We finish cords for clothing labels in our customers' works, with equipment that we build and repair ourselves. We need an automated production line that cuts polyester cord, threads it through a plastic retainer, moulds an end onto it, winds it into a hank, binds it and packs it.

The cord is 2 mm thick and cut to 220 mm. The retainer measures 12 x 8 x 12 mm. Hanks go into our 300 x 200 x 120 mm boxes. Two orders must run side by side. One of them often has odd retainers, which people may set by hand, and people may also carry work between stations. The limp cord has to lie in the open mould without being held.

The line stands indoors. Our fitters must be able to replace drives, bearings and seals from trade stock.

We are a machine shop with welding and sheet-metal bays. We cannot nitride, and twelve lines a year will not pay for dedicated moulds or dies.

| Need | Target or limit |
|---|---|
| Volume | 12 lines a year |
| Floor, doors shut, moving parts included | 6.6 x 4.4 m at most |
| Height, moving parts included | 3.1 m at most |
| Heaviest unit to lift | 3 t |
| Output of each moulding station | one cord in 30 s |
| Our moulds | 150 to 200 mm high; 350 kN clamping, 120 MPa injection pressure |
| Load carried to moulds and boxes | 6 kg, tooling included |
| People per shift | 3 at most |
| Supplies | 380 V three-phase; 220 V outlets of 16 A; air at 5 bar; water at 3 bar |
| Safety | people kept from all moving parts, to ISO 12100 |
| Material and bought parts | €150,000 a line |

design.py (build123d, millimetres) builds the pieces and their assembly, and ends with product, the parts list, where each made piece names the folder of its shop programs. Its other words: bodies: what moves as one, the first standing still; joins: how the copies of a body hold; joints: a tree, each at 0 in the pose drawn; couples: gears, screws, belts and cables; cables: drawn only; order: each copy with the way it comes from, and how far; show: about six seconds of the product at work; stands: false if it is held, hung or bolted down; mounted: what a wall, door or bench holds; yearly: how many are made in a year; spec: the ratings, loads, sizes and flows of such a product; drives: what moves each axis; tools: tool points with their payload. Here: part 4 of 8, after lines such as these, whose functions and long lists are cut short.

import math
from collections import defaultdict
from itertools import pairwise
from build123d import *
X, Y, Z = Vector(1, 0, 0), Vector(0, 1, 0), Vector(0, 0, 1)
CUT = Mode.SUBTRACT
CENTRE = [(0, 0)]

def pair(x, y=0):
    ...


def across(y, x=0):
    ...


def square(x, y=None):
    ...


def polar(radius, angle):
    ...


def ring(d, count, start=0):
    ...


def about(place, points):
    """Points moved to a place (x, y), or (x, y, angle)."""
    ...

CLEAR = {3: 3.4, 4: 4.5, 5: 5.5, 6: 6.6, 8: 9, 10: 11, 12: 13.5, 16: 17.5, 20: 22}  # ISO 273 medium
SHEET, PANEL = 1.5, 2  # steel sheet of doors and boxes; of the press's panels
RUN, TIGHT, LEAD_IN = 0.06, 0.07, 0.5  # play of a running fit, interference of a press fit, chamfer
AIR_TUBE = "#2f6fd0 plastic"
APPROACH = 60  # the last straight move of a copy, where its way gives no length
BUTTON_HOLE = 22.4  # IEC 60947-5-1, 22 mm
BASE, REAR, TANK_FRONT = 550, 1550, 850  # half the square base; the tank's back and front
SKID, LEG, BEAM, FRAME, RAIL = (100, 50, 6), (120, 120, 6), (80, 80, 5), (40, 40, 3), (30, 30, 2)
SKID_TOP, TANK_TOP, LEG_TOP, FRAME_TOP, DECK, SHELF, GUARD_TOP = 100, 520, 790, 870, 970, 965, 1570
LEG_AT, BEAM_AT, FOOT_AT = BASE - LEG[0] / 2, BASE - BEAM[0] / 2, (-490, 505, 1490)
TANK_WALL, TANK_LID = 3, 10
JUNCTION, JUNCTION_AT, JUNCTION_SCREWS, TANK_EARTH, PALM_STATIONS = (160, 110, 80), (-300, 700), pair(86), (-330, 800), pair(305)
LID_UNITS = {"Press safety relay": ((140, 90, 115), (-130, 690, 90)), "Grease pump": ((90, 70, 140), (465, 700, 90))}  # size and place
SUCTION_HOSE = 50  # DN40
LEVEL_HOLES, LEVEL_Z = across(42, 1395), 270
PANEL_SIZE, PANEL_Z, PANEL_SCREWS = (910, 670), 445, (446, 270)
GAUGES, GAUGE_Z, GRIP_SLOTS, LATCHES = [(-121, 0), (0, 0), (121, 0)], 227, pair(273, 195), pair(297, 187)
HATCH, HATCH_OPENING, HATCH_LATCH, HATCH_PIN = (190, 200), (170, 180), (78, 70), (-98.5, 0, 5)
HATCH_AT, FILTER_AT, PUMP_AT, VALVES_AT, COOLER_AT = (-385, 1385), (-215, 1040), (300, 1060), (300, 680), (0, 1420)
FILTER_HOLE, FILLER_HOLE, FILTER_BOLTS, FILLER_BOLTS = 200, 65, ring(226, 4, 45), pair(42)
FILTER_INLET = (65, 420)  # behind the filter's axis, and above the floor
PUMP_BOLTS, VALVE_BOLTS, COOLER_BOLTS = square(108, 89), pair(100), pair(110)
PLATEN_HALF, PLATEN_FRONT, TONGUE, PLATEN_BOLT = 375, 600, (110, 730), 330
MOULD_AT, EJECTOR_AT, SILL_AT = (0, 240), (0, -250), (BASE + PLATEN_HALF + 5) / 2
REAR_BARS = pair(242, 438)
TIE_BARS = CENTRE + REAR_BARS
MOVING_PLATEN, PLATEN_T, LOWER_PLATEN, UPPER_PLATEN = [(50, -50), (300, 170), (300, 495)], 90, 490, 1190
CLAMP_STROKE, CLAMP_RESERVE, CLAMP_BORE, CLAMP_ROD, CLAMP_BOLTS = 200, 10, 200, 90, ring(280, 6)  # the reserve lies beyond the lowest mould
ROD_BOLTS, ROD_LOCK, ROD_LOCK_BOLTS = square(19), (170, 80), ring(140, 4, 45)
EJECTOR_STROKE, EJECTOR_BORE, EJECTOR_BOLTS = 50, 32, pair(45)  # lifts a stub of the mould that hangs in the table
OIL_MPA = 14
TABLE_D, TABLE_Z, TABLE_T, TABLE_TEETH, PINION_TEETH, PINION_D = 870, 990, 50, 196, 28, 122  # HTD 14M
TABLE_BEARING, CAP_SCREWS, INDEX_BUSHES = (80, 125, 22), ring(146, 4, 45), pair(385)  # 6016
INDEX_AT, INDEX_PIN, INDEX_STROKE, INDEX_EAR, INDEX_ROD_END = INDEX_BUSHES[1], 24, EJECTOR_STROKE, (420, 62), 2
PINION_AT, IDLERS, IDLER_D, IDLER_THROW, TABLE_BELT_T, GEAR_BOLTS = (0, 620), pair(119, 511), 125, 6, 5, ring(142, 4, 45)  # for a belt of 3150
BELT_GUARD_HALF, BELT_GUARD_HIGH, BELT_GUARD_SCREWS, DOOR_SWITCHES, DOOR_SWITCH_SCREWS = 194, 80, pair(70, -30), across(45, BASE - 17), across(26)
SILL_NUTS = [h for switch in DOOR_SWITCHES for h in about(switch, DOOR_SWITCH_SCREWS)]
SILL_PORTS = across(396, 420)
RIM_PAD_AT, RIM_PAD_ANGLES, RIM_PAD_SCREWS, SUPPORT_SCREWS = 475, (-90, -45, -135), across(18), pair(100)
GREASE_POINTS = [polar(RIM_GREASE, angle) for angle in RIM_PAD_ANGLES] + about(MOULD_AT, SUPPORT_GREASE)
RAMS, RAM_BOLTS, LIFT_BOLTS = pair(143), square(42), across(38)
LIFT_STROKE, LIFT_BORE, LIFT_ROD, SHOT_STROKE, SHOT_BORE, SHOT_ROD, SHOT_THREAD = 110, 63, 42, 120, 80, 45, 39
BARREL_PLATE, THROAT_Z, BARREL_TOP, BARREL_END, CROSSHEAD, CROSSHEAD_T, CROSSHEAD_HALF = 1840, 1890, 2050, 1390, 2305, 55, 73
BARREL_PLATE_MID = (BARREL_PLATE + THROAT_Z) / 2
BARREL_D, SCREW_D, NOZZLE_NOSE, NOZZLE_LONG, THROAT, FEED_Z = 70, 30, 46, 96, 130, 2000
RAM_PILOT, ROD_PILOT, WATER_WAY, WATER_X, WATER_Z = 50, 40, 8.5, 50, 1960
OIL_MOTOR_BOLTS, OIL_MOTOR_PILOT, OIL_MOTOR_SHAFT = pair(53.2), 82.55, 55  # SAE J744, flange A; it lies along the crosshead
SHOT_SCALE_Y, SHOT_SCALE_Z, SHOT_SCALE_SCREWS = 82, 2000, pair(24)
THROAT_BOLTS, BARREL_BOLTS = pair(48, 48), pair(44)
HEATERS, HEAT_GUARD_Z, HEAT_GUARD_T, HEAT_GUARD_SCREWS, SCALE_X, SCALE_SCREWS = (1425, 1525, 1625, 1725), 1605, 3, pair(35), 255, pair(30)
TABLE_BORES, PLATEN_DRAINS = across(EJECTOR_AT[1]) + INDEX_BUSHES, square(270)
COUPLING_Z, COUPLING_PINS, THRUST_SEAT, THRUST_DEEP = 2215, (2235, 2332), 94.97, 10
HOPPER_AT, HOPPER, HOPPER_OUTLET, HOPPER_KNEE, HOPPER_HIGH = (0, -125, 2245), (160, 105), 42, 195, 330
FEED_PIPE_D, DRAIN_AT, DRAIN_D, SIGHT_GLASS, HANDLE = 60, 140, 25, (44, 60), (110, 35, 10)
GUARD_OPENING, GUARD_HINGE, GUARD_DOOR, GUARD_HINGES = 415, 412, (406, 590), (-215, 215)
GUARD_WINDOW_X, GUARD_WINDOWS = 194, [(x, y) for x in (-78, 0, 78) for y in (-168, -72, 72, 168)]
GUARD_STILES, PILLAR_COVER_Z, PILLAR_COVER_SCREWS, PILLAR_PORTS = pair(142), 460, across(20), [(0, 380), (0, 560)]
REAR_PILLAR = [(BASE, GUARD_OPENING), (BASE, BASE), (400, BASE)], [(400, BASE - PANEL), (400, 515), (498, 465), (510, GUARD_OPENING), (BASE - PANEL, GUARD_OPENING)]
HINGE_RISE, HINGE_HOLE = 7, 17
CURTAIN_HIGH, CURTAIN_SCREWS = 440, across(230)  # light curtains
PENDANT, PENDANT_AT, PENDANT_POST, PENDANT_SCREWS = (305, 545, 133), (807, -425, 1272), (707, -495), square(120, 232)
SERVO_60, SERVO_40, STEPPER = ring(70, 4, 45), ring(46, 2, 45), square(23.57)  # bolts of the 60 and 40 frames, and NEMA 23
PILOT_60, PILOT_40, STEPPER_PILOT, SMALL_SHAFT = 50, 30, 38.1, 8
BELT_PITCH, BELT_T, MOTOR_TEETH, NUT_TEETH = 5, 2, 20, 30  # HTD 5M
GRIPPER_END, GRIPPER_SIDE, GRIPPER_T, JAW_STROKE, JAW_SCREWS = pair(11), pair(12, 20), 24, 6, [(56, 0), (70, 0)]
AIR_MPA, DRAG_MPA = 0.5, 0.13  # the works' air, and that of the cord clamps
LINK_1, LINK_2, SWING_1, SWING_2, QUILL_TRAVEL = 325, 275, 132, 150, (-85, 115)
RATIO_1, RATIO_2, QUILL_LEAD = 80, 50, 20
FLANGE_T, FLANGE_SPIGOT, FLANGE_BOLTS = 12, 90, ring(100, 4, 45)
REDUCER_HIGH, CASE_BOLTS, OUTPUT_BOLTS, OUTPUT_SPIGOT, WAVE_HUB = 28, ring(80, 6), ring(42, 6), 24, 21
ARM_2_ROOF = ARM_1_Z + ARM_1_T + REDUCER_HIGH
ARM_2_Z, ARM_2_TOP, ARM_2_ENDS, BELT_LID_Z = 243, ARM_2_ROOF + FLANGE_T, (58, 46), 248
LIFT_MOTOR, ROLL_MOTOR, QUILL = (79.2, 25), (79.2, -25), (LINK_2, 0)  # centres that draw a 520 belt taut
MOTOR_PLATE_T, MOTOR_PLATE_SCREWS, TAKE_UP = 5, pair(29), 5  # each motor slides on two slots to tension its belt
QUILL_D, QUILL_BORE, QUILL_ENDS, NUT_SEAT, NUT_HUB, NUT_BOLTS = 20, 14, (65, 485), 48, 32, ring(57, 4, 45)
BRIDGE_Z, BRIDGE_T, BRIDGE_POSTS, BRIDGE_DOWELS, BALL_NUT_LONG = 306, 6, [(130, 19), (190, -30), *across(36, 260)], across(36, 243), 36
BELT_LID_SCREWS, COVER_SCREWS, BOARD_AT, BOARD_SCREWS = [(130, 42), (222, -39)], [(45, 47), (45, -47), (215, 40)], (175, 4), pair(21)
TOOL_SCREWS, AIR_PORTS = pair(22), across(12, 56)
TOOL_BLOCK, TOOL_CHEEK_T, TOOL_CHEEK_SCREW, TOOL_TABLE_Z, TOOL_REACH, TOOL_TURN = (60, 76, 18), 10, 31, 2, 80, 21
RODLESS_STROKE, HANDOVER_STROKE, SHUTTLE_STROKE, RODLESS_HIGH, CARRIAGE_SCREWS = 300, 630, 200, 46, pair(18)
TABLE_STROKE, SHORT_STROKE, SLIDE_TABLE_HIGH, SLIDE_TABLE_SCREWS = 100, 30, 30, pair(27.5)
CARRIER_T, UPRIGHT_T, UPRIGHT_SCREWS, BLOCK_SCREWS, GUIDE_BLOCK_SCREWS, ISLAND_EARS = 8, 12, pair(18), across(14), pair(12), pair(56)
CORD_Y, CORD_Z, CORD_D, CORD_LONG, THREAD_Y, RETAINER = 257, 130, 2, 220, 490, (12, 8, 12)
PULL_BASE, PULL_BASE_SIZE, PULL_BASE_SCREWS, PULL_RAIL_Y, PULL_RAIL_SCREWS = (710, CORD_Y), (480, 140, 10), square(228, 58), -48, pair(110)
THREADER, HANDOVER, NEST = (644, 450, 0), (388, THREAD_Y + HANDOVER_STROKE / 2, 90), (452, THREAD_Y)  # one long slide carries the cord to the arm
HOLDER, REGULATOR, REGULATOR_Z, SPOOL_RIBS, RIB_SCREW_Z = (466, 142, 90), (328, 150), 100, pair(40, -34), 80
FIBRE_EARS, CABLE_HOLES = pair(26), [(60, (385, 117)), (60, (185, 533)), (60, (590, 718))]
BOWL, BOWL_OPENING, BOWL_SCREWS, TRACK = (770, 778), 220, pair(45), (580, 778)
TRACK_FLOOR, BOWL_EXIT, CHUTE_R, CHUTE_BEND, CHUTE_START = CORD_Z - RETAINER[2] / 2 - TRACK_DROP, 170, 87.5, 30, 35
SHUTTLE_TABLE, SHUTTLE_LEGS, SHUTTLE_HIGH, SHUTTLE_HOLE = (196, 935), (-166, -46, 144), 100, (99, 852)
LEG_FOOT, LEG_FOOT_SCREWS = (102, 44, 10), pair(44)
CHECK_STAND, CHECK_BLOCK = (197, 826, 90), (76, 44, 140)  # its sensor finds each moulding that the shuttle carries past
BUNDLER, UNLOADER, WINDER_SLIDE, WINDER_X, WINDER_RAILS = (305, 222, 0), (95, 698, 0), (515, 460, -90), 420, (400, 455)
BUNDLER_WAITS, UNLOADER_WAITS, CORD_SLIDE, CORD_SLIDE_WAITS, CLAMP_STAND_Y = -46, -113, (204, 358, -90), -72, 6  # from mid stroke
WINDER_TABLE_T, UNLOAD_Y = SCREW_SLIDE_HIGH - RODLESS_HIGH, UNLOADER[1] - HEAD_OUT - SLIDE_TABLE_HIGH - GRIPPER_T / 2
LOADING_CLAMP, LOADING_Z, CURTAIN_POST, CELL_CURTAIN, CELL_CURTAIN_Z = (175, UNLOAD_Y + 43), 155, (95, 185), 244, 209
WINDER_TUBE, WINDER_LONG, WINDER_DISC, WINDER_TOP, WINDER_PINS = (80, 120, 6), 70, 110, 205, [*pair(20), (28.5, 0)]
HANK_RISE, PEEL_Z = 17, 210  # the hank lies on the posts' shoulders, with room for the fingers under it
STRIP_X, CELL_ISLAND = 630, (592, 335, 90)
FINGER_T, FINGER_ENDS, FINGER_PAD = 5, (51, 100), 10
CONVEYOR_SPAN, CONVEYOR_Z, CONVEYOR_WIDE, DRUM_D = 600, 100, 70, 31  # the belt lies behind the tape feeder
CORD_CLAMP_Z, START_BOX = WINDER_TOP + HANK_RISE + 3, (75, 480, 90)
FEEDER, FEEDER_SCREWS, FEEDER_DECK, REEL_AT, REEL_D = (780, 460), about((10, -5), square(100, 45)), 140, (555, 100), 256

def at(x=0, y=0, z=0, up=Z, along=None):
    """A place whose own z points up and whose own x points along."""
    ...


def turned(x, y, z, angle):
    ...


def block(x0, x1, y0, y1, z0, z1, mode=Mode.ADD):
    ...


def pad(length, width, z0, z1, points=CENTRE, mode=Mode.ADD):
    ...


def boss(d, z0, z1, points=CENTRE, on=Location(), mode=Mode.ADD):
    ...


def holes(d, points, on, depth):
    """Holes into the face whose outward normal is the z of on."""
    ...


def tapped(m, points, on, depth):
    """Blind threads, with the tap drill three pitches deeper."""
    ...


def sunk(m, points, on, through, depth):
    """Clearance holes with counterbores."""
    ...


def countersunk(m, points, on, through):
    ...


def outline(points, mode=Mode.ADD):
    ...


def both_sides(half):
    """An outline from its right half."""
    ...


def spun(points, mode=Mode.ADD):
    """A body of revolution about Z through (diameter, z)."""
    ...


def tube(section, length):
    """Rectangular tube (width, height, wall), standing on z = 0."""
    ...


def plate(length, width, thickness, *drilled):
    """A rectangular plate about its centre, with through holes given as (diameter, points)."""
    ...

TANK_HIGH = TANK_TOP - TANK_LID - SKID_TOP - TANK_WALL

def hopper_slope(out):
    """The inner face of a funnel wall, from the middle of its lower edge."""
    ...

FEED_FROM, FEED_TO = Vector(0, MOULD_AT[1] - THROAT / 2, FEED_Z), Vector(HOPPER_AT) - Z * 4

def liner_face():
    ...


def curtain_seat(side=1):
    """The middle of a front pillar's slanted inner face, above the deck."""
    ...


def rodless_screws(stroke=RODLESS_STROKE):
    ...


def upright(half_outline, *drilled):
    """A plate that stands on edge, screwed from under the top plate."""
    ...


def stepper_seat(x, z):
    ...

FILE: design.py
CHUTE_TURN = math.degrees(math.asin(CHUTE_BEND / (CHUTE_R + CHUTE_BEND)))
CHUTE_END = polar(CHUTE_R + CHUTE_BEND, 180 - CHUTE_TURN)[0]


def lane(section, start, turn, z, rise=0, centre=(0, 0)):
    """A section of (radius, height), carried anticlockwise about a centre from the angle start."""
    with BuildSketch(Plane((*centre, z), polar(1, start), polar(1, start - 90))) as face:
        outline(section)
    if rise:
        path = Edge.make_helix(abs(rise) * 360 / turn, abs(rise), section[0][0], normal=(0, 0, 1), lefthand=rise < 0)
        sweep(face.sketch, turned(*centre, z, start) * Rot(180 * (rise < 0), 0, 0) * path, is_frenet=True)
    else:
        revolve(face.sketch, Axis((*centre, 0), Z), turn)


def make_bowl_feeder():
    trough = lambda r: [(r - 6, -2), (r + 6, -2), (r + 6, 10), (r + 4.5, 10), (r + 4.5, 0), (r - 4.4, 0), (r - 4.4, 10), (r - 6, 10)]
    with BuildPart() as p:  # a spiral climbs the wall, and a chute leads down round the back to the level of the track
        boss(24, 0, 12, BOWL_SCREWS + across(55))
        boss(22, 0, 30, ring(150, 3, 110))  # rubber feet
        spun([(0, 12), (154, 12), (154, 34), (138, 34), (138, 38), (148, 38), (148, 96), (132, 96), (132, 101), (160, 101), (166, 106), (166, 186), (170, 186), (170, 190), (162, 190), (162, 130),
              (126, 132), (118, 168), (0, 172)])
        boss(18, 170, 178)
        for k in range(4):
            lane([(71, -2), (82, -2), (82, 0), (71, 0)], 180 * k, 180, BOWL_EXIT - 40 + 10 * k, 10)
        lane([(70, -3), (CHUTE_R + 7, -3), (CHUTE_R + 7, 11), (CHUTE_R + 4, 11), (CHUTE_R + 4, 0), (70, 0)], 0, CHUTE_START, BOWL_EXIT)
        with BuildSketch(Plane.XY.offset(BOWL_EXIT)):
            outline([polar(76, 2), polar(88, 2), polar(88, CHUTE_START - 1), polar(76, CHUTE_START - 1)])
        extrude(amount=14, mode=CUT)
        with BuildSketch(Plane.XY.offset(BOWL_EXIT)):
            outline([polar(70.5, 3), polar(72, 3), polar(82.8, CHUTE_START - 0.5), polar(81.2, CHUTE_START - 0.5)])
        extrude(amount=10)
        lane(trough(CHUTE_R), CHUTE_START, 180 - CHUTE_TURN - CHUTE_START, BOWL_EXIT, TRACK_FLOOR - BOWL_EXIT)
        lane(trough(CHUTE_BEND), -90, 91 - CHUTE_TURN, TRACK_FLOOR, centre=(CHUTE_END, CHUTE_BEND))
        holes(6, BOWL_SCREWS, at(up=-Z), 12)
    return p.part


def make_linear_feeder():
    floor, half, end = TRACK_FLOOR, RETAINER[1] / 2 + 0.25, BOWL[0] + CHUTE_END - 1 - TRACK[0]
    with BuildPart() as p:
        pad(120, 44, 0, 30)
        pad(4, 36, 30, 90, pair(50))
        pad(60, 40, 30, 75)
        pad(120, 36, 90, 104)
        block(-140, end, -11, 11, 104, floor + 5)
        block(NEST[0] - RETAINER[0] / 2 - TRACK[0], end, -half, half, floor, CORD_Z, CUT)
        holes(6, BOWL_SCREWS, at(up=-Z), 12)
    return p.part


def make_shuttle_leg():
    """The cord troughs stand on these too."""
    high = SHUTTLE_HIGH - LEG_FOOT[2]
    with BuildPart() as p:
        add(upright([(36, 0), (36, high)]))
        tapped(6, UPRIGHT_SCREWS, at(z=high), 18)
    return p.part


def make_leg_foot():
    with BuildPart() as p:
        add(plate(*LEG_FOOT, (CLEAR[6], LEG_FOOT_SCREWS)))
        countersunk(6, UPRIGHT_SCREWS, at(up=-Z), LEG_FOOT[2])
    return p.part


def make_check_block():
    length, width, high = CHECK_BLOCK
    with BuildPart() as p:
        pad(length, width, 0, high)
        tapped(6, UPRIGHT_SCREWS, at(up=-Z), 14)
        tapped(4, FIBRE_EARS, at(z=high), 11)
    return p.part


SHUTTLE_SCREWS = [h for x in SHUTTLE_LEGS for h in about((x, 0, 90), UPRIGHT_SCREWS)]


def make_shuttle_table():
    with BuildPart() as p:
        add(plate(SHUTTLE_STROKE + 156, 72, 10, (5, rodless_screws(SHUTTLE_STROKE))))
        countersunk(6, SHUTTLE_SCREWS, at(z=10), 10)
    return p.part


# ---------------------------------------------------------------- winder, unloading belt and tape feeder
WINDER_OFF, RAILS_OFF = WINDER_X - WINDER_SLIDE[0], [x - WINDER_SLIDE[0] for x in WINDER_RAILS]  # across the winder's slide
WINDER_BLOCK_SCREWS = [h for y in RAILS_OFF for h in about((0, y), GUIDE_BLOCK_SCREWS)]


def make_winder_table():
    top = at(z=WINDER_TABLE_T)
    with BuildPart() as p:
        block(-45, 45, RAILS_OFF[0] - 20, 25, 0, WINDER_TABLE_T)
        sunk(3, WINDER_BLOCK_SCREWS, top, WINDER_TABLE_T, 3.2)
        holes(CLEAR[5], CARRIAGE_SCREWS, top, WINDER_TABLE_T)
        holes(5, about((0, WINDER_OFF), CARRIAGE_SCREWS), top, WINDER_TABLE_T)
    return p.part


def make_winder_housing():
    _, high, wall = WINDER_TUBE
    top = at(0, high / 2, WINDER_LONG / 2, Y)
    with BuildPart() as p:
        tube(WINDER_TUBE, WINDER_LONG)
        for d, points in stepper_seat(0, 0):
            holes(d, points, top, wall)
        holes(CLEAR[5], CARRIAGE_SCREWS, at(0, -high / 2, WINDER_LONG / 2, -Y), wall)
    return p.part


def make_winder_disc():
    with BuildPart() as p:
        spun([(SMALL_SHAFT, 0), (29, 0), (30, LEAD_IN), (30, 12), (WINDER_DISC, 12), (WINDER_DISC, 23), (WINDER_DISC - 2, 24), (SMALL_SHAFT, 24)])
        holes(4, CENTRE, at(15, 0, 6, X), 15)
        holes(6, WINDER_PINS, at(z=24), 12)
    return p.part


def make_winder_post():
    top = HANK_RISE + 12
    with BuildPart() as p:
        spun([(0, -11), (5, -11), (6.03, -10), (6.03, 0), (10, 0), (10, HANK_RISE), (6, HANK_RISE), (6, top - 1), (4, top), (0, top)])
    return p.part


def make_band_finger():
    (root, tip), thick = FINGER_ENDS, FINGER_T + JAW_STROKE
    port = at(tip - FINGER_PAD / 2, up=-Z)
    with BuildPart() as p:  # the pads meet under the hank, which lies in the room between them and the jaws; the tip holds the strip by vacuum
        block(root, tip, -6, 6, 0, FINGER_T)
        block(tip - FINGER_PAD, tip, -6, 6, 0, thick)
        holes(CLEAR[3], JAW_SCREWS, at(z=FINGER_T), FINGER_T)
        holes(3, CENTRE, port, 4)
        holes(2.5, CENTRE, port, 9)
        holes(1.8, CENTRE, at(tip, 0, 7.5, X), FINGER_PAD / 2)
    return p.part


CONVEYOR_HEAD = at(CONVEYOR_SPAN / 2, 0, CONVEYOR_Z, Y)


def make_belt_conveyor():
    end, half = CONVEYOR_SPAN / 2 + 29, CONVEYOR_WIDE / 2
    with BuildPart() as p:
        with BuildSketch(Plane.XZ.offset(-half - 8)):
            outline(both_sides([(50, 0), (50, CONVEYOR_Z - 20), (end, CONVEYOR_Z - 20), (end, CONVEYOR_Z + 29)]))
        extrude(amount=CONVEYOR_WIDE + 16)
        pad(2 * end, CONVEYOR_WIDE, 15, CONVEYOR_Z + 29, mode=CUT)
        with BuildSketch(Plane.XZ):
            with Locations((0, CONVEYOR_Z)):
                SlotCenterToCenter(CONVEYOR_SPAN, DRUM_D + 4)
        extrude(amount=half, both=True)
        block(end - 57, end - 1, -half - 66, -half - 8, CONVEYOR_Z - 28, CONVEYOR_Z + 28)  # motor
        boss(DRUM_D + 0.1, -half, half, on=CONVEYOR_HEAD, mode=CUT)
        boss(10.1, half, half + 8, on=CONVEYOR_HEAD, mode=CUT)
        holes(6, UPRIGHT_SCREWS, at(up=-Z), 12)
    return p.part


def make_conveyor_drum():
    half = CONVEYOR_WIDE / 2 - 0.05
    with BuildPart() as p:
        boss(DRUM_D, -half, half)
        boss(10, half, half + 14)
        block(3.5, 5, -5, 5, half + 9, half + 14, CUT)
    return p.part


CLAMP_RISE = CORD_CLAMP_Z - PULL_BASE_SIZE[2] - RODLESS_HIGH - CARRIER_T
CLAMP_STAND = turned(0, CLAMP_STAND_Y, CARRIER_T, 90)


def make_clamp_stand():
    """One pattern takes the cord clamp's slide table, the holder's, the loading clamp or a regulator."""
    return upright([(30, 0), (30, CORD_Z - 45), (40, CORD_Z - 23), (40, CLAMP_RISE + 23)], (CLEAR[5], [h for z in (CLAMP_RISE, CORD_Z) for h in about((0, z), SLIDE_TABLE_SCREWS)]),
                   (4, about((0, LOADING_Z), GRIPPER_SIDE) + pair(24, REGULATOR_Z)))


def make_start_box():
    with BuildPart() as p:
        pad(92, 40, 0, 3)
        with BuildSketch():
            RectangleRounded(68, 68, 6)
        extrude(amount=52)
        chamfer(p.edges().group_by(Axis.Z)[-1], 2)
        pad(70, 70, 34, 35.5, mode=CUT)  # the lid's seam
        pad(65, 65, 34, 35.5)
        holes(7, square(26), at(z=52), 4)
        holes(BUTTON_HOLE, CENTRE, at(z=52), 40)
        holes(CLEAR[4], pair(40), at(z=3), 3)
    return p.part


def make_tape_feeder():
    (x, z), face, table = REEL_AT, at(y=-30, up=-Y), STRIP_X - FEEDER[0]
    with BuildPart() as p:
        with BuildSketch(Plane.XZ):
            outline([(-120, 0), (135, 0), (135, 40), (195, 40), (195, -30), (340, -30), (400, 50), (400, FEEDER_DECK), (200, FEEDER_DECK), (150, PEEL_Z - 25), (20, PEEL_Z), (-120, PEEL_Z),
                     (-120, PEEL_Z - 1), (-90, PEEL_Z - 16), (-120, PEEL_Z - 46)])
        extrude(amount=30, both=True)
        block(table - 20, 135, -42, 32, 0, 14)  # base
        pad(24, 20, 0, 14, FEEDER_SCREWS)
        block(table - 20, table + 20, -25, 25, 14, PEEL_Z - 11)
        block(table - 28, table + 28, -28, 28, PEEL_Z - 11, PEEL_Z - 1)  # the pick-up table, on which the strip's glue takes no hold
        with BuildSketch(Plane(face)):
            for spot, size in (((-50, 75), (110, 80)), ((85, 85), (70, 90))):
                with Locations(spot):
                    RectangleRounded(*size, 6)
        extrude(amount=-8, mode=CUT)
        boss(44, -8, 6, [(-70, 70), (-22, 88), (85, 70)], face)  # drive and nip rollers
        boss(12, 0, 14, [(-70, 70), (-22, 88), (85, 70)], face)
        boss(20, 0, 40, [(-85, 150), (-20, 172), (60, 165), (140, 150), (230, 115), (330, 115)], face)  # guide rollers
        boss(130, 0, 62, [(267, 10)], face)  # liner winder
        with BuildSketch(Plane(face).offset(62)):
            with Locations((275, 30)):
                SlotOverall(76, 12, rotation=90)
        extrude(amount=5)
        block(20, 120, -24, 24, PEEL_Z - 30, PEEL_Z + 32)  # control box
        block(-20, 10, -34, 32, PEEL_Z - 20, PEEL_Z + 12)  # strip sensor
        block(370, x, -42, -30, z - 20, z + 20)
        boss(64, -42, -30, on=at(x, 0, z, Y))
        boss(20, -48, 34, on=at(x, 0, z, Y))
        boss(40, 28.1, 34, on=at(x, 0, z, Y))
        holes(CLEAR[6], FEEDER_SCREWS, at(z=14), 14)
    return p.part


def make_tape_reel():
    with BuildPart() as p:
        for z in (-28, 25):
            with BuildSketch(Plane.XY.offset(z)):
                Circle(REEL_D / 2)
                for angle in (10, 130, 250):
                    SlotArc(Edge.make_circle(88, start_angle=angle, end_angle=angle + 60), 48, mode=CUT)
            extrude(amount=3)
        boss(190, -25, 25)
        boss(20.1, -28, 28, mode=CUT)
    return p.part


# ---------------------------------------------------------------- how the line is put together
places, bodies = defaultdict(list), defaultdict(list, floor=[])
joins, joints, couples, drives, tools, cables, order, anchored = [], [], [], [], [], [], [], []


class Site:
    """A frame on one body, in which copies are fitted in their order of assembly. A mirrored site lies across x = 0."""

    def __init__(self, name, frame=Location(), body="floor", mirrored=False, steps=order):
        self.name, self.frame, self.body, self.mirrored, self.steps = name, frame, body, mirrored, steps

    def sub(self, place=Location(), name="", mirrored=False):
        return Site(f"{self.name} {name}".strip(), self.frame * place, self.body, self.mirrored or mirrored, self.steps)

    def point(self, p):
        v = (self.frame * Location(Vector(p))).position
        return Vector(-v.X if self.mirrored else v.X, v.Y, v.Z)

    def way(self, direction):
        return self.point(direction) - self.point((0, 0, 0))

    def fit(self, piece, place=Location(), way=Z, **joined):
        """One copy that comes in from way (None: with the copy before), joined to others by weld=, press= and so on."""
        own = Plane(place)
        places[piece].append(Plane(self.point(own.origin), self.way(own.x_dir), self.way(own.z_dir)).location)
        copy = f"{piece}-{len(places[piece])}"
        bodies[self.body].append(copy)
        if way is None:
            self.steps[-1]["put"].append(copy)
        elif isinstance(way, str):
            self.steps.append({"put": [copy], "in_place": way})
        else:
            self.steps.append({"put": [copy], **self.approach(way)})
        for kind, others in joined.items():
            joins.extend([copy, other, kind] for other in ([others] if isinstance(others, str) else others))
        return copy

    def approach(self, way):
        if isinstance(way, list):
            return {"path": [list(self.way(move)) for move in way]}
        return {"from": list(self.way(way).normalized()), "travel": round(way.length) if way.length > 2 else APPROACH}

    def screws(self, size, points, on, clear=10, kind="Screw"):
        """Screws, set with medium threadlocker, whose heads bear on the face on. They start so far clear of it, or come by those moves."""
        out, length = Plane(on).z_dir, int(size.partition("x")[2])
        way = [out * (length + 2), *clear] if isinstance(clear, list) else out * (length + clear)
        return [self.fit(f"{kind} {size}", on * Location((x, y, 0)), None if k else way) for k, (x, y) in enumerate(points)]

    def aside(self, name, way=Z):
        """A site for a group that is built aside and then brought in from way."""
        group = {"group": f"{self.name} {name}", "steps": []}
        self.steps += [group, {"put": ["@" + group["group"]], **self.approach(way)}]
        return Site(self.name, self.frame, self.body, self.mirrored, group["steps"])

    def within(self, other):
        """This site, fitting into the group that other builds."""
        return Site(self.name, self.frame, self.body, self.mirrored, other.steps)

    def joint(self, kind, name, point, axis, span=None, **more):
        """Adds a joint, and gives the site of the body that it moves."""
        name, hand = f"{self.name} {name}", -1 if self.mirrored and kind == "hinge" else 1
        joints.append({"name": name, "type": kind, "on": self.body, "moves": name, "at": list(self.point(point)), "axis": list(self.way(axis) * hand),
                       **({"range": list(span)} if span else {}), **more})
        return Site(self.name, self.frame, name, self.mirrored, self.steps)

    def driven(self, by, rated, peak, speed, **more):
        drives.append({"joint": self.body, "by": list(by), "rated": round(rated, 2), "peak": round(peak, 2), "speed": round(speed), **more})

    def follows(self, drive, between, **how):
        couples.append({"follows": self.body, "drive": drive.body, "between": list(between), **how})

    def run(self, *stations):
        """Points of a cable on this body, each (x, y, z, direction)."""
        return [[self.body, list(self.point(s[:3])), list(self.way(s[3]).normalized())] for s in stations]


def unit(fixed, case, moving, output, place, way=Z, shift=Location(), **joined):
    """The two parts of a bought unit, fitted in one step."""
    return fixed.fit(case, place, way, **joined), moving.fit(output, place * shift, None)


def cable(d, through, finish="black rubber"):
    cables.append({"d": d, "finish": finish, "through": through})


def earth(s, source, clear=10):
    """A lug on a screw of its own, and its wire, which comes in against the site's x."""
    s.fit("Earth lug", way=Z * 30)
    s.screws("M4x10", CENTRE, at(z=1), clear)
    cable(3, source + s.run((14, 0, 2, -X)), "green and yellow plastic")


def reverse(run):
    return [[body, point, [-v for v in way]] for body, point, way in reversed(run)]


def fit_units(s, units, way=None):
    """Screws down units with ears. Gives the start of a cable on each."""
    for piece, ((length, _, _), (x, y, angle)) in units.items():
        s.fit(piece, turned(x, y, 0, angle), way(x) if way else Z)
        s.screws("M4x10", pair(length / 2 + 6), turned(x, y, 3, angle), 150)
    return [s.run((x, y, size[2], Z)) for size, (x, y, _) in units.values()]


def weld_press_frame(s):
    web, mid = BASE - SKID[1], SKID_TOP / 2
    skids = {k: s.fit("Skid", at(k * web, -BASE, mid, Y, Z * k)) for k in (-1, 1)}
    for y, k in ((-web, 1), (web, -1), (REAR - SKID[1], -1)):
        s.fit("Cross channel", at(-web, y, mid, X, Z * k), weld=skids.values())
    anchored.extend(s.fit("Anchor bracket", at(k * BASE, y, along=X * k), weld=skids[k]) for k in skids for y in FOOT_AT)
    quarters = [Rot(0, 0, 90 * k) for k in range(4)]
    legs = [s.fit("Press leg", turn * at(LEG_AT, LEG_AT, SKID_TOP), weld=skids[k]) for turn, k in zip(quarters, (1, -1, -1, 1))]
    beams = [s.fit("Press beam" if k else "Pendant beam", turn * at(BEAM_AT, BASE, LEG_TOP + BEAM[1] / 2, -Y), weld=[legs[k], legs[k - 1]]) for k, turn in enumerate(quarters)]

    low = SKID_TOP + TANK_WALL
    floor = s.fit("Tank floor", at(0, (BASE + REAR) / 2, SKID_TOP), Y, weld=skids.values())
    shell = s.fit("Tank shell", at(z=low), weld=floor)
    front = s.fit("Tank front", at(0, TANK_FRONT, low + TANK_HIGH / 2, -Y), weld=[floor, shell])
    for x in (-BASE, BASE - TANK_WALL):
        s.fit("Tank cheek", at(x, (BASE + TANK_FRONT - TANK_WALL) / 2, low + TANK_HIGH / 2, X), X * math.copysign(1, x), weld=[floor, front])
    lid = s.fit("Tank lid", at(z=TANK_TOP - TANK_LID), Y, weld=[shell, front])
    s.fit("Filler plate", at(*HATCH_AT, TANK_TOP), weld=lid)
    s.fit("Filter flange", at(*FILTER_AT, TANK_TOP), weld=lid)
    half, rear_posts, top_rails = FRAME[0] / 2, [], []
    for k in (-1, 1):
        posts = [s.fit("Shelf post", at(k * (BASE - half), y, TANK_TOP), weld=lid) for y in (BASE + half, REAR - half)]
        rails = [s.fit("Shelf side rail", at(k * (BASE - half), BASE + 2 * half, z, Y), weld=posts) for z in (TANK_TOP + half, SHELF - half)]
        rear_posts.append(posts[1])
        top_rails.append(rails[1])
    for z in (TANK_TOP + half, SHELF - half):
        s.fit("Shelf cross rail", at(2 * half - BASE, REAR - half, z, X), weld=rear_posts)
    s.fit("Rear shelf", at(z=SHELF), weld=top_rails)
    s.fit("Front shelf", at(z=SHELF), weld=top_rails)

    rear_liners, top = [], GUARD_TOP - PANEL
    for k, beam in ((1, beams[0]), (-1, beams[2])):
        side = dict(up=Z * k, along=X * k)
        trough = s.fit("Sill", at(k * SILL_AT, 0, FRAME_TOP, -Z, X * k), weld=beam)
        deck = s.sub(at(z=DECK, along=X * k)).aside("right sill" if k > 0 else "left sill")
        sill = deck.fit("Sill", at(SILL_AT), weld=trough)
        for nut in SILL_NUTS:
            deck.fit("Clinch nut", at(*nut, -3, -Z), -Z, press=sill)
        liners = []
        for end in ("Rear", "Front"):
            liners.append(s.fit(f"{end} pillar liner", at(z=DECK if k > 0 else top, **side), weld=sill))
            skin = s.fit(f"{end} pillar", at(z=DECK if k > 0 else top, **side), weld=liners[-1])
            s.fit(f"{end} pillar cap", at(z=top if k > 0 else GUARD_TOP, **side), weld=skin)
        s.fit("Guard side rail", at(k * (BASE - 4 - RAIL[0] / 2), -GUARD_OPENING, top - RAIL[0] / 2, Y), X * k, weld=liners)
        rear_liners.append(liners[0])
        face = s.sub(at(z=DECK if k > 0 else top, **side) * liner_face())
        face.fit("Blanking plug", at(*PILLAR_PORTS[1]), clamp=liners[0])
        face.fit("Pillar cover", at(y=PILLAR_COVER_Z))
        for screw in about((0, PILLAR_COVER_Z), PILLAR_COVER_SCREWS):
            face.fit("Cover screw", at(*screw, PANEL))
    s.fit("Guard rear rail", at(-REAR_PILLAR[0][-1][0], BASE - 18, top - RAIL[0] / 2, X), weld=rear_liners)

    arm = s.fit("Pendant arm", at(BASE, PENDANT_POST[1], FRAME_TOP - 40, X), X, weld=beams[0])
    post = s.fit("Pendant post", at(*PENDANT_POST, FRAME_TOP - 10), weld=arm)
    pendant = s.sub(at(*PENDANT_AT, Y, -X))
    box = pendant.fit("Pendant box", way=Y, weld=post)
    pendant.fit("Pendant rim", at(z=-PENDANT[2] - PANEL), -Z, weld=box)
    s.fit("Grommet 25", at(BASE, PENDANT_POST[1], FRAME_TOP - 40, X), X * 230, press=beams[0])
    pendant.fit("Press controller")
    pendant.screws("M5x16", PENDANT_SCREWS, at(z=-PANEL, up=-Z), 150)


def hang_guard_door(s, pillar, swing):
    """The site lies on the hinge line, with x toward the door's free edge and z outward."""
    door = s.joint("hinge", "door", (0, 0, HINGE_RISE), -Y, (0, swing), holds_by="hand")
    leaf = door.aside("door leaf")
    frame = leaf.fit("Guard door")
    lattice = leaf.fit("Guard lattice", at(GUARD_WINDOW_X, 0, -4), -Z, weld=frame)
    leaf.fit("Bow handle", at(GUARD_HINGE - 45, along=Y), weld=frame)
    for x, _ in GUARD_STILES:
        leaf.fit("Guard stile", at(GUARD_WINDOW_X + x), weld=frame)
    for y in GUARD_HINGES:
        s.fit("Hinge leaf", at(0, y), weld=pillar)
        door.fit("Hinge flap", at(0, y), None, weld=frame)
    door.fit("Guard pane", at(GUARD_WINDOW_X, 0, -4 - SHEET, -Z), -Z, glue=lattice)


def fit_pin_cylinder(s, name, seat, forward, rated):
    """A cylinder with a hardened pin on its rod, under the fixed platen; it comes in from so far forward."""
    rod, group = s.joint("slide", name, seat.position, Z, (0, EJECTOR_STROKE)), s.aside(f"{name} cylinder", [Z * -200, Y * -forward])
    rod.driven(unit(group, "Ejector cylinder", rod.within(group), "Ejector rod", seat), rated, ram(EJECTOR_BORE), 100)
    rod.within(group).fit("Index pin", seat * at(z=INDEX_ROD_END))
    s.screws("M8x30", EJECTOR_BOLTS, seat * at(z=-15, up=-Z))

def fit_table(s):
    s.fit("Fixed platen", at(z=FRAME_TOP), [Z * 300, Y * -260, Z * 500])
    s.screws("M16x35", square(PLATEN_BOLT, BEAM_AT), at(z=FRAME_TOP - BEAM[2], up=-Z), 100)
    s.fit("Grommet 25", at(PLATEN_BOLT, -BEAM_AT, LEG_TOP, -Z), -Z, press=f"Press beam-{len(places['Press beam'])}")
    platen = f"Fixed platen-{len(places['Fixed platen'])}"
    pivot = s.fit("Pivot bush", at(z=DECK), press=platen)
    for bar in REAR_BARS:
        s.fit("Tie bar bush", at(*bar, DECK), press=platen)

    clamp = s.joint("slide", "clamp", (0, 0, DECK), Z, (-CLAMP_RESERVE, CLAMP_STROKE))
    lower = clamp.aside("lower platen", [Z * -84, Y * -1150])
    lower.fit("Lower platen", at(z=LOWER_PLATEN))
    cylinder = lower.fit("Clamp cylinder", at(*MOULD_AT, LOWER_PLATEN), -Z)
    rod = s.within(lower).fit("Clamp piston", at(*MOULD_AT, LOWER_PLATEN), None)
    lower.screws("M20x65", CLAMP_BOLTS, at(*MOULD_AT, LOWER_PLATEN - 30, -Z))
    lower.fit("Rod lock", at(*MOULD_AT, LOWER_PLATEN + PLATEN_T), Z * 300)
    lower.screws("M10x25", ROD_LOCK_BOLTS, at(*MOULD_AT, LOWER_PLATEN + PLATEN_T + 10), ROD_LOCK[1])
    s.screws("M20x100", ROD_BOLTS, at(*MOULD_AT, DECK - 30))
    clamp.driven((rod, cylinder), ram(CLAMP_BORE, CLAMP_ROD), ram(CLAMP_BORE), 50)

    fit_pin_cylinder(s, "ejector", at(*EJECTOR_AT, FRAME_TOP), 400, ram(EJECTOR_BORE))

    s.fit("Support plate", at(*MOULD_AT, DECK))
    s.screws("M8x25", SUPPORT_SCREWS, at(*MOULD_AT, DECK + 10))
    for angle in RIM_PAD_ANGLES:
        place = turned(*polar(RIM_PAD_AT, angle), DECK, angle)
        s.fit("Rim pad", place)
        s.screws("M8x70", RIM_PAD_SCREWS, place * at(z=56))
    face = TABLE_Z + TABLE_T
    table = s.joint("hinge", "table", (0, 0, face), Z, (0, 180))
    bushed = table.aside("bushed table")
    disc = bushed.fit("Rotary table", at(z=TABLE_Z))
    for bush in INDEX_BUSHES:
        bushed.fit("Index bush", at(*bush, face), press=disc)
    s.fit("Table bearing inner", at(z=face - TABLE_BEARING[2]), press=pivot)
    table.fit("Table bearing outer", at(z=face - TABLE_BEARING[2]), None, press=disc)
    s.fit("Slotted nut", at(z=face))
    table.fit("Bearing cap", at(z=face))
    table.screws("M6x20", CAP_SCREWS, at(z=face + 5))
    fit_pin_cylinder(s, "index pin", turned(*INDEX_AT, FRAME_TOP, 90), 800, ram(EJECTOR_BORE, 20))

    shaft = s.joint("hinge", "table pinion", (*PINION_AT, DECK), Z)
    motor = unit(s, "Table gear motor", shaft, "Table gear shaft", at(*PINION_AT, DECK), [Z * 400, Y * 300])
    s.screws("M8x25", GEAR_BOLTS, at(*PINION_AT, DECK + 11))
    pinion = shaft.fit("Table pinion", at(*PINION_AT, TABLE_Z), clamp=motor[1])
    for idler in IDLERS:
        s.fit("Belt idler", at(*idler, DECK))
    s.screws("M16x35", IDLERS, at(z=DECK + 12), 70)
    shaft.follows(table, (pinion, disc), belt=s.fit("Table belt", at(z=TABLE_Z + 5), "wound"))
    s.fit("Belt guard", at(z=DECK), Z * 140)
    s.screws("M5x16", BELT_GUARD_SCREWS, at(0, TONGUE[1] + PANEL, DECK, Y, -X), [Z * -100, X * -700])
    ratio = 20 * TABLE_TEETH / PINION_TEETH
    table.driven(motor, 4.8 * ratio * 0.9, 14 * ratio * 0.9, 3000 * 6 / ratio)
    return clamp


def ram(bore, rod=0):
    """The force of a hydraulic cylinder, in N."""
    return OIL_MPA * math.pi / 4 * (bore**2 - rod**2)


def fit_injection_unit(clamp):
    top = UPPER_PLATEN + PLATEN_T
    for bar in TIE_BARS:
        clamp.fit("Tie bar", at(*bar))
        clamp.fit("Tie bar nut", at(*bar, LOWER_PLATEN, -Z), -Z)
    clamp.fit("Upper platen", at(z=UPPER_PLATEN))
    for bar in TIE_BARS:
        clamp.fit("Tie bar nut", at(*bar, top))

    s = clamp.sub(at(*MOULD_AT))
    lift = s.joint("slide", "nozzle lift", (*RAMS[0], top), Z, (-LIFT_STROKE, 0))
    for x, _ in RAMS:
        cylinder = unit(s, "Lift cylinder", lift, "Lift rod", at(x, 0, top))
        s.screws("M12x70", LIFT_BOLTS, at(x, 0, UPPER_PLATEN + 40, -Z), [Z * -50, Y * -900])
    lift.driven(cylinder, 2 * ram(LIFT_BORE, LIFT_ROD), 2 * ram(LIFT_BORE), 50)
    lift.fit("Barrel plate", at(z=BARREL_PLATE))
    lift.screws("M20x65", RAMS, at(z=THROAT_Z - 22))
    shot = lift.joint("slide", "injection", (*RAMS[0], THROAT_Z), Z, (-SHOT_STROKE, 0))
    for x, _ in RAMS:
        cylinder = unit(lift, "Shot cylinder", shot, "Shot rod", at(x, 0, THROAT_Z))
        lift.screws("M12x70", RAM_BOLTS, at(x, 0, BARREL_PLATE, -Z))
    shot.driven(cylinder, 2 * ram(SHOT_BORE, SHOT_ROD), 2 * ram(SHOT_BORE), 65)

    feed = lift.sub(at(0, -MOULD_AT[1])).aside("hopper")
    throat = feed.fit("Feed throat", at(*MOULD_AT, THROAT_Z))
    slope = (FEED_TO - FEED_FROM).normalized()
    pipe = feed.fit("Feed pipe", at(*FEED_FROM, slope, slope.cross(X)), -Y, weld=throat)
    feed.fit("Feed drain", at(*(FEED_FROM + slope * DRAIN_AT), slope, slope.cross(X)), slope * 330, clamp=pipe)
    hopper = feed.sub(at(*HOPPER_AT))
    flange = hopper.fit("Hopper flange", at(z=-4), weld=pipe)
    walls = [hopper.fit("Hopper front", weld=flange), hopper.fit("Hopper back", Rot(0, 0, 180), weld=flange)]
    for k in (-1, 1):
        hopper.fit("Hopper side", Rot(0, 0, 90 * k), X * k, weld=[flange, *walls])
    hopper.fit("Sight glass", hopper_slope(HOPPER[1]) * at(0, 50, SHEET), -Y, glue=walls[0])
    feed.fit("Water plug", at(THROAT / 2, MOULD_AT[1] - WATER_X, WATER_Z, X), X)
    for x, y in pair(WATER_X, MOULD_AT[1] + THROAT / 2):
        feed.fit("Water nipple", at(x, y, WATER_Z, Y), Y)
    lid = hopper.within(lift).sub(at(z=HOPPER_HIGH + SHEET)).aside("hopper lid")
    lid.fit("Bow handle", weld=lid.fit("Hopper lid", rests=walls))

    barrel = lift.fit("Barrel")
    lift.screws("M6x20", BARREL_BOLTS, at(z=BARREL_TOP + 12))
    lift.screws("M12x70", THROAT_BOLTS, at(z=BARREL_PLATE, up=-Z, along=-X))
    lift.fit("Slotted nut", at(z=BARREL_PLATE, up=-Z), [Z * (BARREL_END - 30 - BARREL_PLATE), Y * 200, Z * 400])
    for z in reversed(HEATERS):
        lift.fit("Band heater", at(z=z), [Z * (BARREL_END - 100 - z), Y * 200, Z * 400], clamp=barrel)
    nozzle = lift.fit("Nozzle", at(z=BARREL_END), [Z * -248, X * 200, Y * -900])
    lift.fit("Nozzle heater", at(z=BARREL_END - 33), [Z * -220, X * 200, Y * -900], clamp=nozzle)
    lift.fit("Heat guard", at(z=HEAT_GUARD_Z), -Y)
    lift.screws("M5x16", HEAT_GUARD_SCREWS, at(0, -THROAT / 2 - HEAT_GUARD_T, BARREL_PLATE_MID, -Y))
    lift.fit("Height transducer", at(z=BARREL_PLATE_MID), X)
    lift.screws("M5x16", SCALE_SCREWS, at(215, 0, BARREL_PLATE_MID, X))

    screw = shot.joint("hinge", "screw", (0, 0, CROSSHEAD), Z)
    head = shot.aside("crosshead")
    rotor = screw.within(head)
    crosshead = head.fit("Crosshead", at(z=CROSSHEAD))
    motor = unit(head, "Oil motor", rotor, "Oil motor shaft", at(z=CROSSHEAD + CROSSHEAD_T))
    head.screws("M12x30", OIL_MOTOR_BOLTS, at(z=CROSSHEAD + CROSSHEAD_T + 14), 180)
    head.fit("Thrust housing washer", at(z=CROSSHEAD + THRUST_DEEP - 15), -Z, press=crosshead)
    washer = rotor.fit("Thrust shaft washer", at(z=CROSSHEAD + THRUST_DEEP - 31), None)
    coupling = rotor.fit("Screw coupling", way=-Z, press=washer)
    rotor.fit("Plasticising screw", way=-Z)
    rotor.fit("Coupling pin", at(-22.5, 0, COUPLING_PINS[0], X), X * 65, press=coupling)
    rotor.fit("Coupling pin", at(0, -22.5, COUPLING_PINS[1], Y), Y * 110, press=coupling)
    for x, _ in RAMS:
        shot.fit("Shot rod nut", at(x, 0, CROSSHEAD + CROSSHEAD_T))
    screw.driven(motor, 350, 400, 810)
    unit(lift, "Shot scale", shot, "Shot scale rod", Location(), Y)
    lift.screws("M5x16", SHOT_SCALE_SCREWS, at(0, THROAT / 2 + 5, SHOT_SCALE_Z, Y))
    shot.screws("M5x16", SHOT_SCALE_SCREWS, at(0, CROSSHEAD_HALF + 5, CROSSHEAD + CROSSHEAD_T / 2, Y))
    return lift, shot


def close_press_base(s):
    for piece, spot, size, bolts, thick, length in (("Return filter", FILTER_AT, "M8x25", FILTER_BOLTS, 16, 300), ("Filler breather", HATCH_AT, "M5x16", FILLER_BOLTS, 7, 140)):
        s.fit(piece, at(*spot, TANK_TOP + 10), [Z * length, X * -600])
        s.screws(size, bolts, at(*spot, TANK_TOP + 10 + thick), [Z * 30, X * -600])
    for k in (-1, 1):
        side = s.sub(at(k * BASE, 0, PANEL_Z, X * k, Y * k))
        side.fit("Press side panel")
        side.screws("M6x20", square(*PANEL_SCREWS), at(z=PANEL))
    front = s.sub(at(0, -BASE, PANEL_Z, -Y))
    face = front.aside("front panel")
    panel = face.fit("Press front panel")
    plate = face.fit("Gauge plate", at(0, GAUGE_Z, PANEL), weld=panel)
    hatch = face.joint("hinge", "hatch", HATCH_PIN, -Y, (0, 110), holds_by="hand", after={f"{s.name} hatch latch": 90})
    face.fit("Hatch hinge leaf", at(*HATCH_PIN), weld=panel)
    flap = hatch.fit("Hatch hinge flap", at(*HATCH_PIN), None)
    skin = hatch.fit("Front hatch", at(z=PANEL), X * 30, weld=flap)
    catch = hatch.sub(at(*HATCH_LATCH, 2 * PANEL))
    latch = catch.fit("Hatch latch", clamp=skin)
    catch.joint("hinge", "hatch latch", (0, 0, 0), -Z, (0, 90), holds_by=[latch, latch.replace("latch", "cam")]).fit("Hatch cam", way=-Z)
    for x, _ in GAUGES:
        face.fit("Pressure gauge", at(x, GAUGE_Z, 2 * PANEL), clamp=plate)
    for latch in LATCHES:
        face.fit("Panel grip", at(*latch, PANEL), snap=panel)
    front.screws("M6x20", square(*PANEL_SCREWS), at(z=PANEL))
    for piece, (x, _) in zip(("Left palm station", "Right palm station"), PALM_STATIONS):
        s.fit(piece, at(x, -PLATEN_FRONT, FRAME_TOP + 35), -Y)
        s.screws("M5x16", pair(45), at(x, -PLATEN_FRONT - 6, FRAME_TOP + 35, -Y))


def connect_press(s, clamp, lift, shot, relay, grease):
    """Hoses and leads. Those of the injection unit rise behind the barrel."""
    cable(SUCTION_HOSE, s.run((PUMP_AT[0], 1480, 200, Z), (PUMP_AT[0], 1480, TANK_TOP + 100, Z)))
    cable(22, s.run((240, 1330, 652, -X), (140, 1220, 640, -Y), (140, 810, 600, -Y), (215, 710, 590, X)))
    cable(22, s.run((215, 680, 555, -X), (90, 800, 555, Y), (90, 1310, 580, Y)))
    cable(22, s.run((-150, 1355, 625, Z), (-182, 1388, 700, Y - X), (-215, COOLER_AT[1], 600, -Z), (-215, COOLER_AT[1], 500, -Z),
                    (FILTER_AT[0], COOLER_AT[1] - 80, FILTER_INLET[1], -Y), (FILTER_AT[0], FILTER_AT[1] + FILTER_INLET[0], FILTER_INLET[1], -Y)))
    for x, port in ((335, (30, MOULD_AT[1] + 140, 415)), (370, (120, MOULD_AT[1], 220))):
        cable(22, s.run((x, 630, 590, -Y), (x, 500, 580, -Y), (x, 380, port[2] + 70, -Z)) + clamp.run((*port, -X)))
    cable(8, s.run((255, 630, 560, -Y), (150, 530, 760, Z - X)) + clamp.run((60, 440, 660, -Y), (0, MOULD_AT[1] + ROD_LOCK[0] / 2, 630, -Y)))
    for z, port in ((620, 840), (640, 790)):
        cable(12, s.run((385, 660, z, X), (415, 560, z, -Y), (440, -60, port - 60, -Y), (30, EJECTOR_AT[1] - 20, port, -X)))
        cable(12, s.run((378, 630, z, -Y), (390, 300, port - 80, -Y), (INDEX_AT[0] + 15, 30, port - 5, -Y)))
    ends = [(clamp, (RAMS[1][0], MOULD_AT[1] + 58, z)) for z in (1300, 1605)] + [(lift, (RAMS[1][0], 61, z)) for z in (1910, 2130)] + [(shot, (x, 53, 2500)) for x in (-18, 18)]
    for k, (site, end) in enumerate(ends):
        x, y = 280 + 18 * (k % 3), 600 + 20 * (k // 3)
        cable(14, s.run((x, y + 30, 650, Z), (x, y, 800, Z), (x, y, 1000, Z), (x - 40, y - 30, max(end[2] - 220, UPPER_PLATEN + 70), Z - Y * 0.3)) + site.run((end[0], end[1] + 45, end[2], -Y), (*end, -Y)))
    for site, y, heights in ((clamp, MOULD_AT[1] + 58, (1300, 1605)), (lift, 61, (1910, 2130))):
        for z in heights:  # each pair of cylinders works in parallel
            cable(14, site.run((118, y, z, Y), (60, y + 50, z, -X), (-60, y + 50, z, -X), (-118, y, z, -Y)))
    for k, (x, _) in enumerate(GAUGES):
        cable(5, s.run((340 + 10 * k, 630, 635, -Y), (340 + 10 * k, -120, 635, -Y), (x, -470, PANEL_Z + GAUGE_Z, -Y), (x, 26 - BASE, PANEL_Z + GAUGE_Z, -Y)))
    box = lambda x: s.run((JUNCTION_AT[0] + x, JUNCTION_AT[1], TANK_TOP + JUNCTION[2], Z))
    cable(16, s.run((-390, 400, 20, Z), (-390, 400, 400, Z), (-385, 560, 660, Y)) + reverse(box(-62)))
    cable(16, box(62) + s.run((-185, 695, 700, X)) + reverse(relay))
    cable(16, relay + s.run((-60, 900, 800, X + Y), (PUMP_AT[0] - 45, PUMP_AT[1], 750, X)))
    cable(10, relay + s.run((-55, PINION_AT[1], 690, X)))
    cable(5, relay + s.run((0, 790, 690, X), (VALVES_AT[0] - 30, VALVES_AT[1] + 90, TANK_TOP + 100, X)))
    for port in ((-30, EJECTOR_AT[1], 820), (INDEX_AT[0] - 30, 0, 820)):
        cable(4, box(20) + s.run((-320, 570, 740, -Y), (-320, 400, 800, -Y), (-280, port[1] - 90, 820, X), (*port, X)))
    cable(5, box(10) + s.run((-200, 560, 600, -Y), (-100, 520, 380, -Z)) + clamp.run((0, MOULD_AT[1] + 140, LOWER_PLATEN - 75 - CLAMP_RESERVE - CLAMP_STROKE, -Y)))
    for k, (x, _) in enumerate(pair(WATER_X)):
        cable(10, s.run((170, COOLER_AT[1] - 45 - 40 * k, 580, X), (190, 1200, 800 + 15 * k, -Y), (250 + 12 * k, 720, 820, -Y), (250 + 12 * k, 640, 1000, Z), (200 + 12 * k, 600, 1750, Z))
              + lift.run((x, 150, WATER_Z, -Y), (x, THROAT / 2 + 24, WATER_Z, -Y)), AIR_TUBE)
    trunk = grease + s.run((420, 570, 740, -Y), (420, 400, 760, -Y))
    rise = lambda x, y, z: trunk + s.run((330, 130, 845, -Y - X), (x + 15, min(y, 130), 848, -X), (x, y, FRAME_TOP, Z), (x, y, z, Z))
    for x, y in GREASE_POINTS:
        cable(4, rise(x, y, DECK + 12), "clear")
    for (x, y), drain in zip(TIE_BARS, PLATEN_DRAINS[1:]):
        way = (Vector(x, y - 80) - Vector(drain)).normalized()
        cable(4, rise(*drain, DECK - 4) + s.run((*(Vector(*drain, DECK + 8) + way * 14), way), (x, y - 80, DECK + 5, Y), (x, y - 38, DECK + 5, Y)), "clear")
    cable(6, box(50) + s.run((0, 770, 700, X), (VALVES_AT[0] - 81, 720, 675, X)))
    cable(4, box(55) + s.run((0, 780, 720, X), (400, 760, 720, X)) + reverse(grease))
    for d, x, end in ((10, 218, (0, 40, HEATERS[-1] + 70)), (5, 232, (0, SHOT_SCALE_Y + 16, THROAT_Z + 45)), (5, 240, (SCALE_X, 22, 1830))):
        cable(d, box(x - 200) + s.run((0, 760, x + 545, X), (x, 620, 900, Z), (x, 620, 1000, Z), (x - 10, 580, 1650, Z)) + lift.run((*end, -Y)))
    for z in HEATERS[1:]:
        cable(4, lift.run((0, 40, z + 20, Y), (0, 62, z - 3, -Z), (0, 40, z - 26, -Y)))
    cable(4, lift.run((0, 40, HEATERS[0] + 20, Y), (0, 62, BARREL_END + 30, -Z), (0, 41, BARREL_END - 18, -Y)))
    for k, (x, _) in enumerate(PALM_STATIONS):
        under = LEG_TOP - 5
        cable(5, relay + s.run((10 * k - 365, 500, 720, -Y), (10 * k - 365, -300, 720, -Y), (x / 2 - 170, -390, 735, X * k - Y * (1 - k)), (x, -460, under, -Y), (x, -565, under, -Y), (x, -610, FRAME_TOP + 3, Z)))
    x, y = PENDANT_POST
    inside = FRAME_TOP - 40
    cable(8, box(-20) + s.run((-340, 500, 690, -Y), (-340, -280, 660, -Y), (0, -400, 660, X), (PLATEN_BOLT, -BEAM_AT, LEG_TOP, Z), (PLATEN_BOLT + 45, y, inside, X), (x - 35, y, inside, X),
                              (x, y, inside + 35, Z), (x, y, 1000, Z), (PENDANT_AT[0] - 70, PENDANT_AT[1], PENDANT_AT[2] - 238, Y)))
    for k in (-1, 1):
        gap, foot = k * (PLATEN_HALF + 2.5), (at(z=DECK) * curtain_seat(k) * at(0, -CURTAIN_HIGH / 2, 17)).position
        back = s.run((k * 345, 250, 760, Y), (k * 345, 540, 760, Y), *([(100, 720, 760, -X)] if k > 0 else [])) + reverse(relay)
        for x, y in DOOR_SWITCHES:
            cable(3, s.run((k * (x - 12.5), y, DECK + 12, -X * k), (gap + k * 20, 2 * y, DECK + 12, -X * k), (gap, 2 * y, DECK, -Z), (gap, 2 * y, FRAME_TOP - 10, -Z), (k * 335, 2 * y + 50, 800, Y)) + back)
        x, y = SILL_PORTS[0]
        cable(3, s.run((*foot, -Z), (k * x, y, DECK, -Z), (k * x, y, FRAME_TOP - 10, -Z), (k * 335, y + 150, 800, Y)) + back)
    earth(s.sub(at(*TANK_EARTH, TANK_TOP)), box(40) + s.run((TANK_EARTH[0] + 60, TANK_EARTH[1], TANK_TOP + 50, -Z)), 150)
    earth(lift.sub(at(0, THROAT / 2, BARREL_PLATE_MID, Y)), box(0) + s.run((0, 760, 745, X), (228, 640, 900, Z), (228, 640, 1000, Z), (218, 595, 1650, Z)) + lift.run((70, 140, BARREL_PLATE_MID, -Y)))
    sill = SKID_TOP + 5
    return s.run((-50, -BASE - 10, sill, Y), (-50, 60 - BASE, sill, Y), (-375, 200, 200, Y), (-365, 560, 640, Y)) + reverse(box(-52))


def build_press(s, neighbour):
    """neighbour: another press stands on its left. Gives the end of a cable for a robot's interlock."""
    weld_press_frame(s)
    count = len(places["Rear pillar"])
    for k, side, number in ((1, "right", count - 1), (-1, "left", count)):
        for j, end in ((1, "Rear"), (-1, "Front")):
            post = s.sub(at(k * BASE, j * GUARD_HINGE, (DECK + GUARD_TOP) / 2, X * k, -Y * j), f"{side} {end.lower()}")
            by_pendant = end == "Front" and (side == "right" or neighbour)
            hang_guard_door(post, f"{end} pillar-{number}", 85 if by_pendant else 183)
        for x, y in DOOR_SWITCHES:
            s.fit("Door switch", at(k * x, y, DECK), [X * k * -60, Z * 700])
            s.screws("M4x10", DOOR_SWITCH_SCREWS, at(k * x, y, DECK + 4), [X * k * -60, Z * 700])
        curtain = s.sub(at(z=DECK) * curtain_seat(k))
        curtain.fit("Press light curtain")
        for screw in CURTAIN_SCREWS:
            curtain.fit("Cover screw", at(*screw, 2))
    for y, z in LEVEL_HOLES:
        s.fit("Level eye", at(-BASE, y, SKID_TOP + TANK_WALL + LEVEL_Z + z, -X), -X, clamp=f"Tank shell-{len(places['Tank shell'])}")
    for piece, place, size, bolts in (("Oil cooler", COOLER_AT, "M8x25", COOLER_BOLTS), ("Pump set", PUMP_AT, "M10x25", PUMP_BOLTS), ("Valve block", VALVES_AT, "M8x25", VALVE_BOLTS)):
        s.fit(piece, at(*place, TANK_TOP), [Z * 50, X * 800])
        s.screws(size, bolts, at(*place, TANK_TOP + 15), 150 if piece == "Oil cooler" else 10)
    relay, grease = fit_units(s.sub(at(z=TANK_TOP)), LID_UNITS, lambda x: [Z * 50, X * math.copysign(700, x)])
    s.fit("Junction box", at(*JUNCTION_AT, TANK_TOP), [Z * 50, X * -500])
    s.screws("M4x10", JUNCTION_SCREWS, at(*JUNCTION_AT, TANK_TOP + 3), 150)
    clamp = fit_table(s)
    lift, shot = fit_injection_unit(clamp)
    close_press_base(s)
    return connect_press(s, clamp, lift, shot, relay, grease)


def thrust(bore, pistons=1):
    """The force of an air cylinder, in N."""
    return pistons * AIR_MPA * math.pi / 4 * bore**2


def fit_gripper(s, way=Z, mpa=AIR_MPA):
    """The site lies on the gripper's rear face, and the jaws close along its x. Gives their sites."""
    jaw = s.joint("slide", "jaw", (0, 0, 42), -X, (0, JAW_STROKE))
    other = s.joint("slide", "second jaw", (0, 0, 42), X, (0, JAW_STROKE))
    case, finger = unit(s, "Gripper", jaw, "Gripper jaw", Location(), way)
    other.follows(jaw, (other.fit("Gripper jaw", Rot(0, 0, 180), None), finger), ratio=1, unit=True)
    jaw.driven((case, finger), 34 * mpa / AIR_MPA, 45 * mpa / AIR_MPA, 60)
    return jaw, other.sub(Rot(0, 0, 180))


def fit_reducer(s, arm, name, ratio, turn, output):
    """Motor and strain wave unit on the two sides of a wall; the site lies on the reducer's side, and output carries the flexspline."""
    rotor = s.joint("hinge", f"{name.lower()} rotor", (0, 0, 0), s.way(Z))
    motor = unit(s, "Arm servo", rotor, "Arm servo rotor", at(z=-FLANGE_T, up=-Z), -Z)
    s.screws("M5x16", SERVO_60, at(z=-FLANGE_T - 6, up=-Z), 100)
    wave = rotor.fit(f"{name} wave generator")
    rotor.screws("M5x16", CENTRE, at(z=WAVE_HUB))
    s.fit(f"{name} reducer case")
    flexspline = Site(s.name, s.frame * turn, output.body, steps=s.steps).fit(f"{name} flexspline", way=None)
    s.screws("M4x20", CASE_BOLTS, at(z=10))
    rotor.follows(arm, (wave, flexspline), ratio=ratio, unit=True)
    arm.driven(motor, 0.64 * abs(ratio) * 0.7, 1.91 * abs(ratio) * 0.7, 5000 * 6 / abs(ratio))


def fit_quill(s):
    """The third and fourth axes, on the second arm. Gives the quill's site."""
    step, top = NUT_TEETH / MOTOR_TEETH, BRIDGE_Z + BRIDGE_T
    roll = s.joint("hinge", "roll", (*QUILL, ARM_2_TOP), Z, (-360, 360))
    lift = roll.joint("slide", "lift", (*QUILL, ARM_2_TOP), Z, QUILL_TRAVEL)
    nut = s.joint("hinge", "ball nut", (*QUILL, top), Z)

    def belt_stage(name, motor, pieces, face, driven, hub, z):
        rotor = s.joint("hinge", f"{name.lower()} motor", (*motor, face), Z)
        s.fit("Motor plate", at(*motor, face))
        s.screws("M4x12", MOTOR_PLATE_SCREWS, at(*motor, face + MOTOR_PLATE_T))
        parts = unit(s, pieces[0], rotor, pieces[1], at(*motor, face + MOTOR_PLATE_T))
        s.screws("M4x10", SERVO_40, at(*motor, face + MOTOR_PLATE_T + 6), 120)
        wheels = rotor.fit("Motor pulley", at(*motor, z), -Z, clamp=parts[1]), driven.within(s).fit("Nut pulley", at(*QUILL, z), -Z, clamp=hub)
        rotor.follows(driven, wheels, belt=s.fit("Quill belt", at(z=z + 1) if motor == LIFT_MOTOR else at(z=z + 11, up=-Z), "wound"))  # wound over the flanges with the motor slid in
        return parts

    _, spline = unit(s, "Nut housing", roll, "Spline nut", at(*QUILL, ARM_2_TOP), shift=at(z=-12))
    s.screws("M4x16", NUT_BOLTS, at(*QUILL, ARM_2_TOP + 6))
    motor = belt_stage("Roll", ROLL_MOTOR, ("Geared servo", "Geared servo shaft"), ARM_2_TOP, roll, spline, ARM_2_ROOF - 16)
    roll.driven(motor, 0.32 * 10 * step * 0.9, 0.95 * 10 * step * 0.9, 5000 * 6 / 10 / step)

    for post in BRIDGE_POSTS:
        s.fit("Bridge spacer", at(*post, ARM_2_TOP))
    for dowel in BRIDGE_DOWELS:
        s.fit("Bridge dowel", at(*dowel, top - 40), press=f"Second arm-{len(places['Second arm'])}")
    arm, s = s, s.aside("nut bridge")
    s.fit("Nut bridge", at(z=BRIDGE_Z))
    s.fit("Nut housing", at(*QUILL, top + 6, -Z))
    ball_nut = nut.within(s).fit("Ball nut", at(*QUILL, top), None)
    s.screws("M4x12", NUT_BOLTS, at(*QUILL, top + 6))
    motor = belt_stage("Lift", LIFT_MOTOR, ("Brake servo", "Brake servo rotor"), top, nut, ball_nut, top - 20)
    force = step * 2000 * math.pi / QUILL_LEAD * 0.9
    lift.driven(motor, 0.32 * force, 0.95 * force, 5000 / 60 / step * QUILL_LEAD, brake=True, **{"with": roll.body})
    for screw in about(BOARD_AT, BOARD_SCREWS):
        s.fit("Board spacer", at(*screw, top))
    s.fit("Signal board", at(*BOARD_AT, top + 5))
    s.screws("M3x12", BOARD_SCREWS, at(*BOARD_AT, top + 6.6))
    arm.screws("M4x12", BRIDGE_POSTS, at(z=top))

    quill = lift.fit("Quill", at(*QUILL, QUILL_ENDS[0]), Z * 300)
    nut.follows(lift, (ball_nut, quill), ratio=-360 / QUILL_LEAD, unit=True)
    return lift.sub(at(*QUILL)), quill


def fit_tool_block(s, shaft, name):
    """The block on its hub, with one gripper. Gives the site of the tool."""
    tool = s.aside("tool", Z * -90)
    tool.fit("Tool block")
    fit_gripper(tool.sub(at(0, -TOOL_REACH, -TOOL_BLOCK[2], -Z), name))
    tool.screws("M4x20", GRIPPER_END, at(0, -TOOL_REACH, -5))
    tool.fit("Tool hub", clamp=shaft)
    tool.screws("M5x16", TOOL_SCREWS, at(z=8), 25)
    return tool
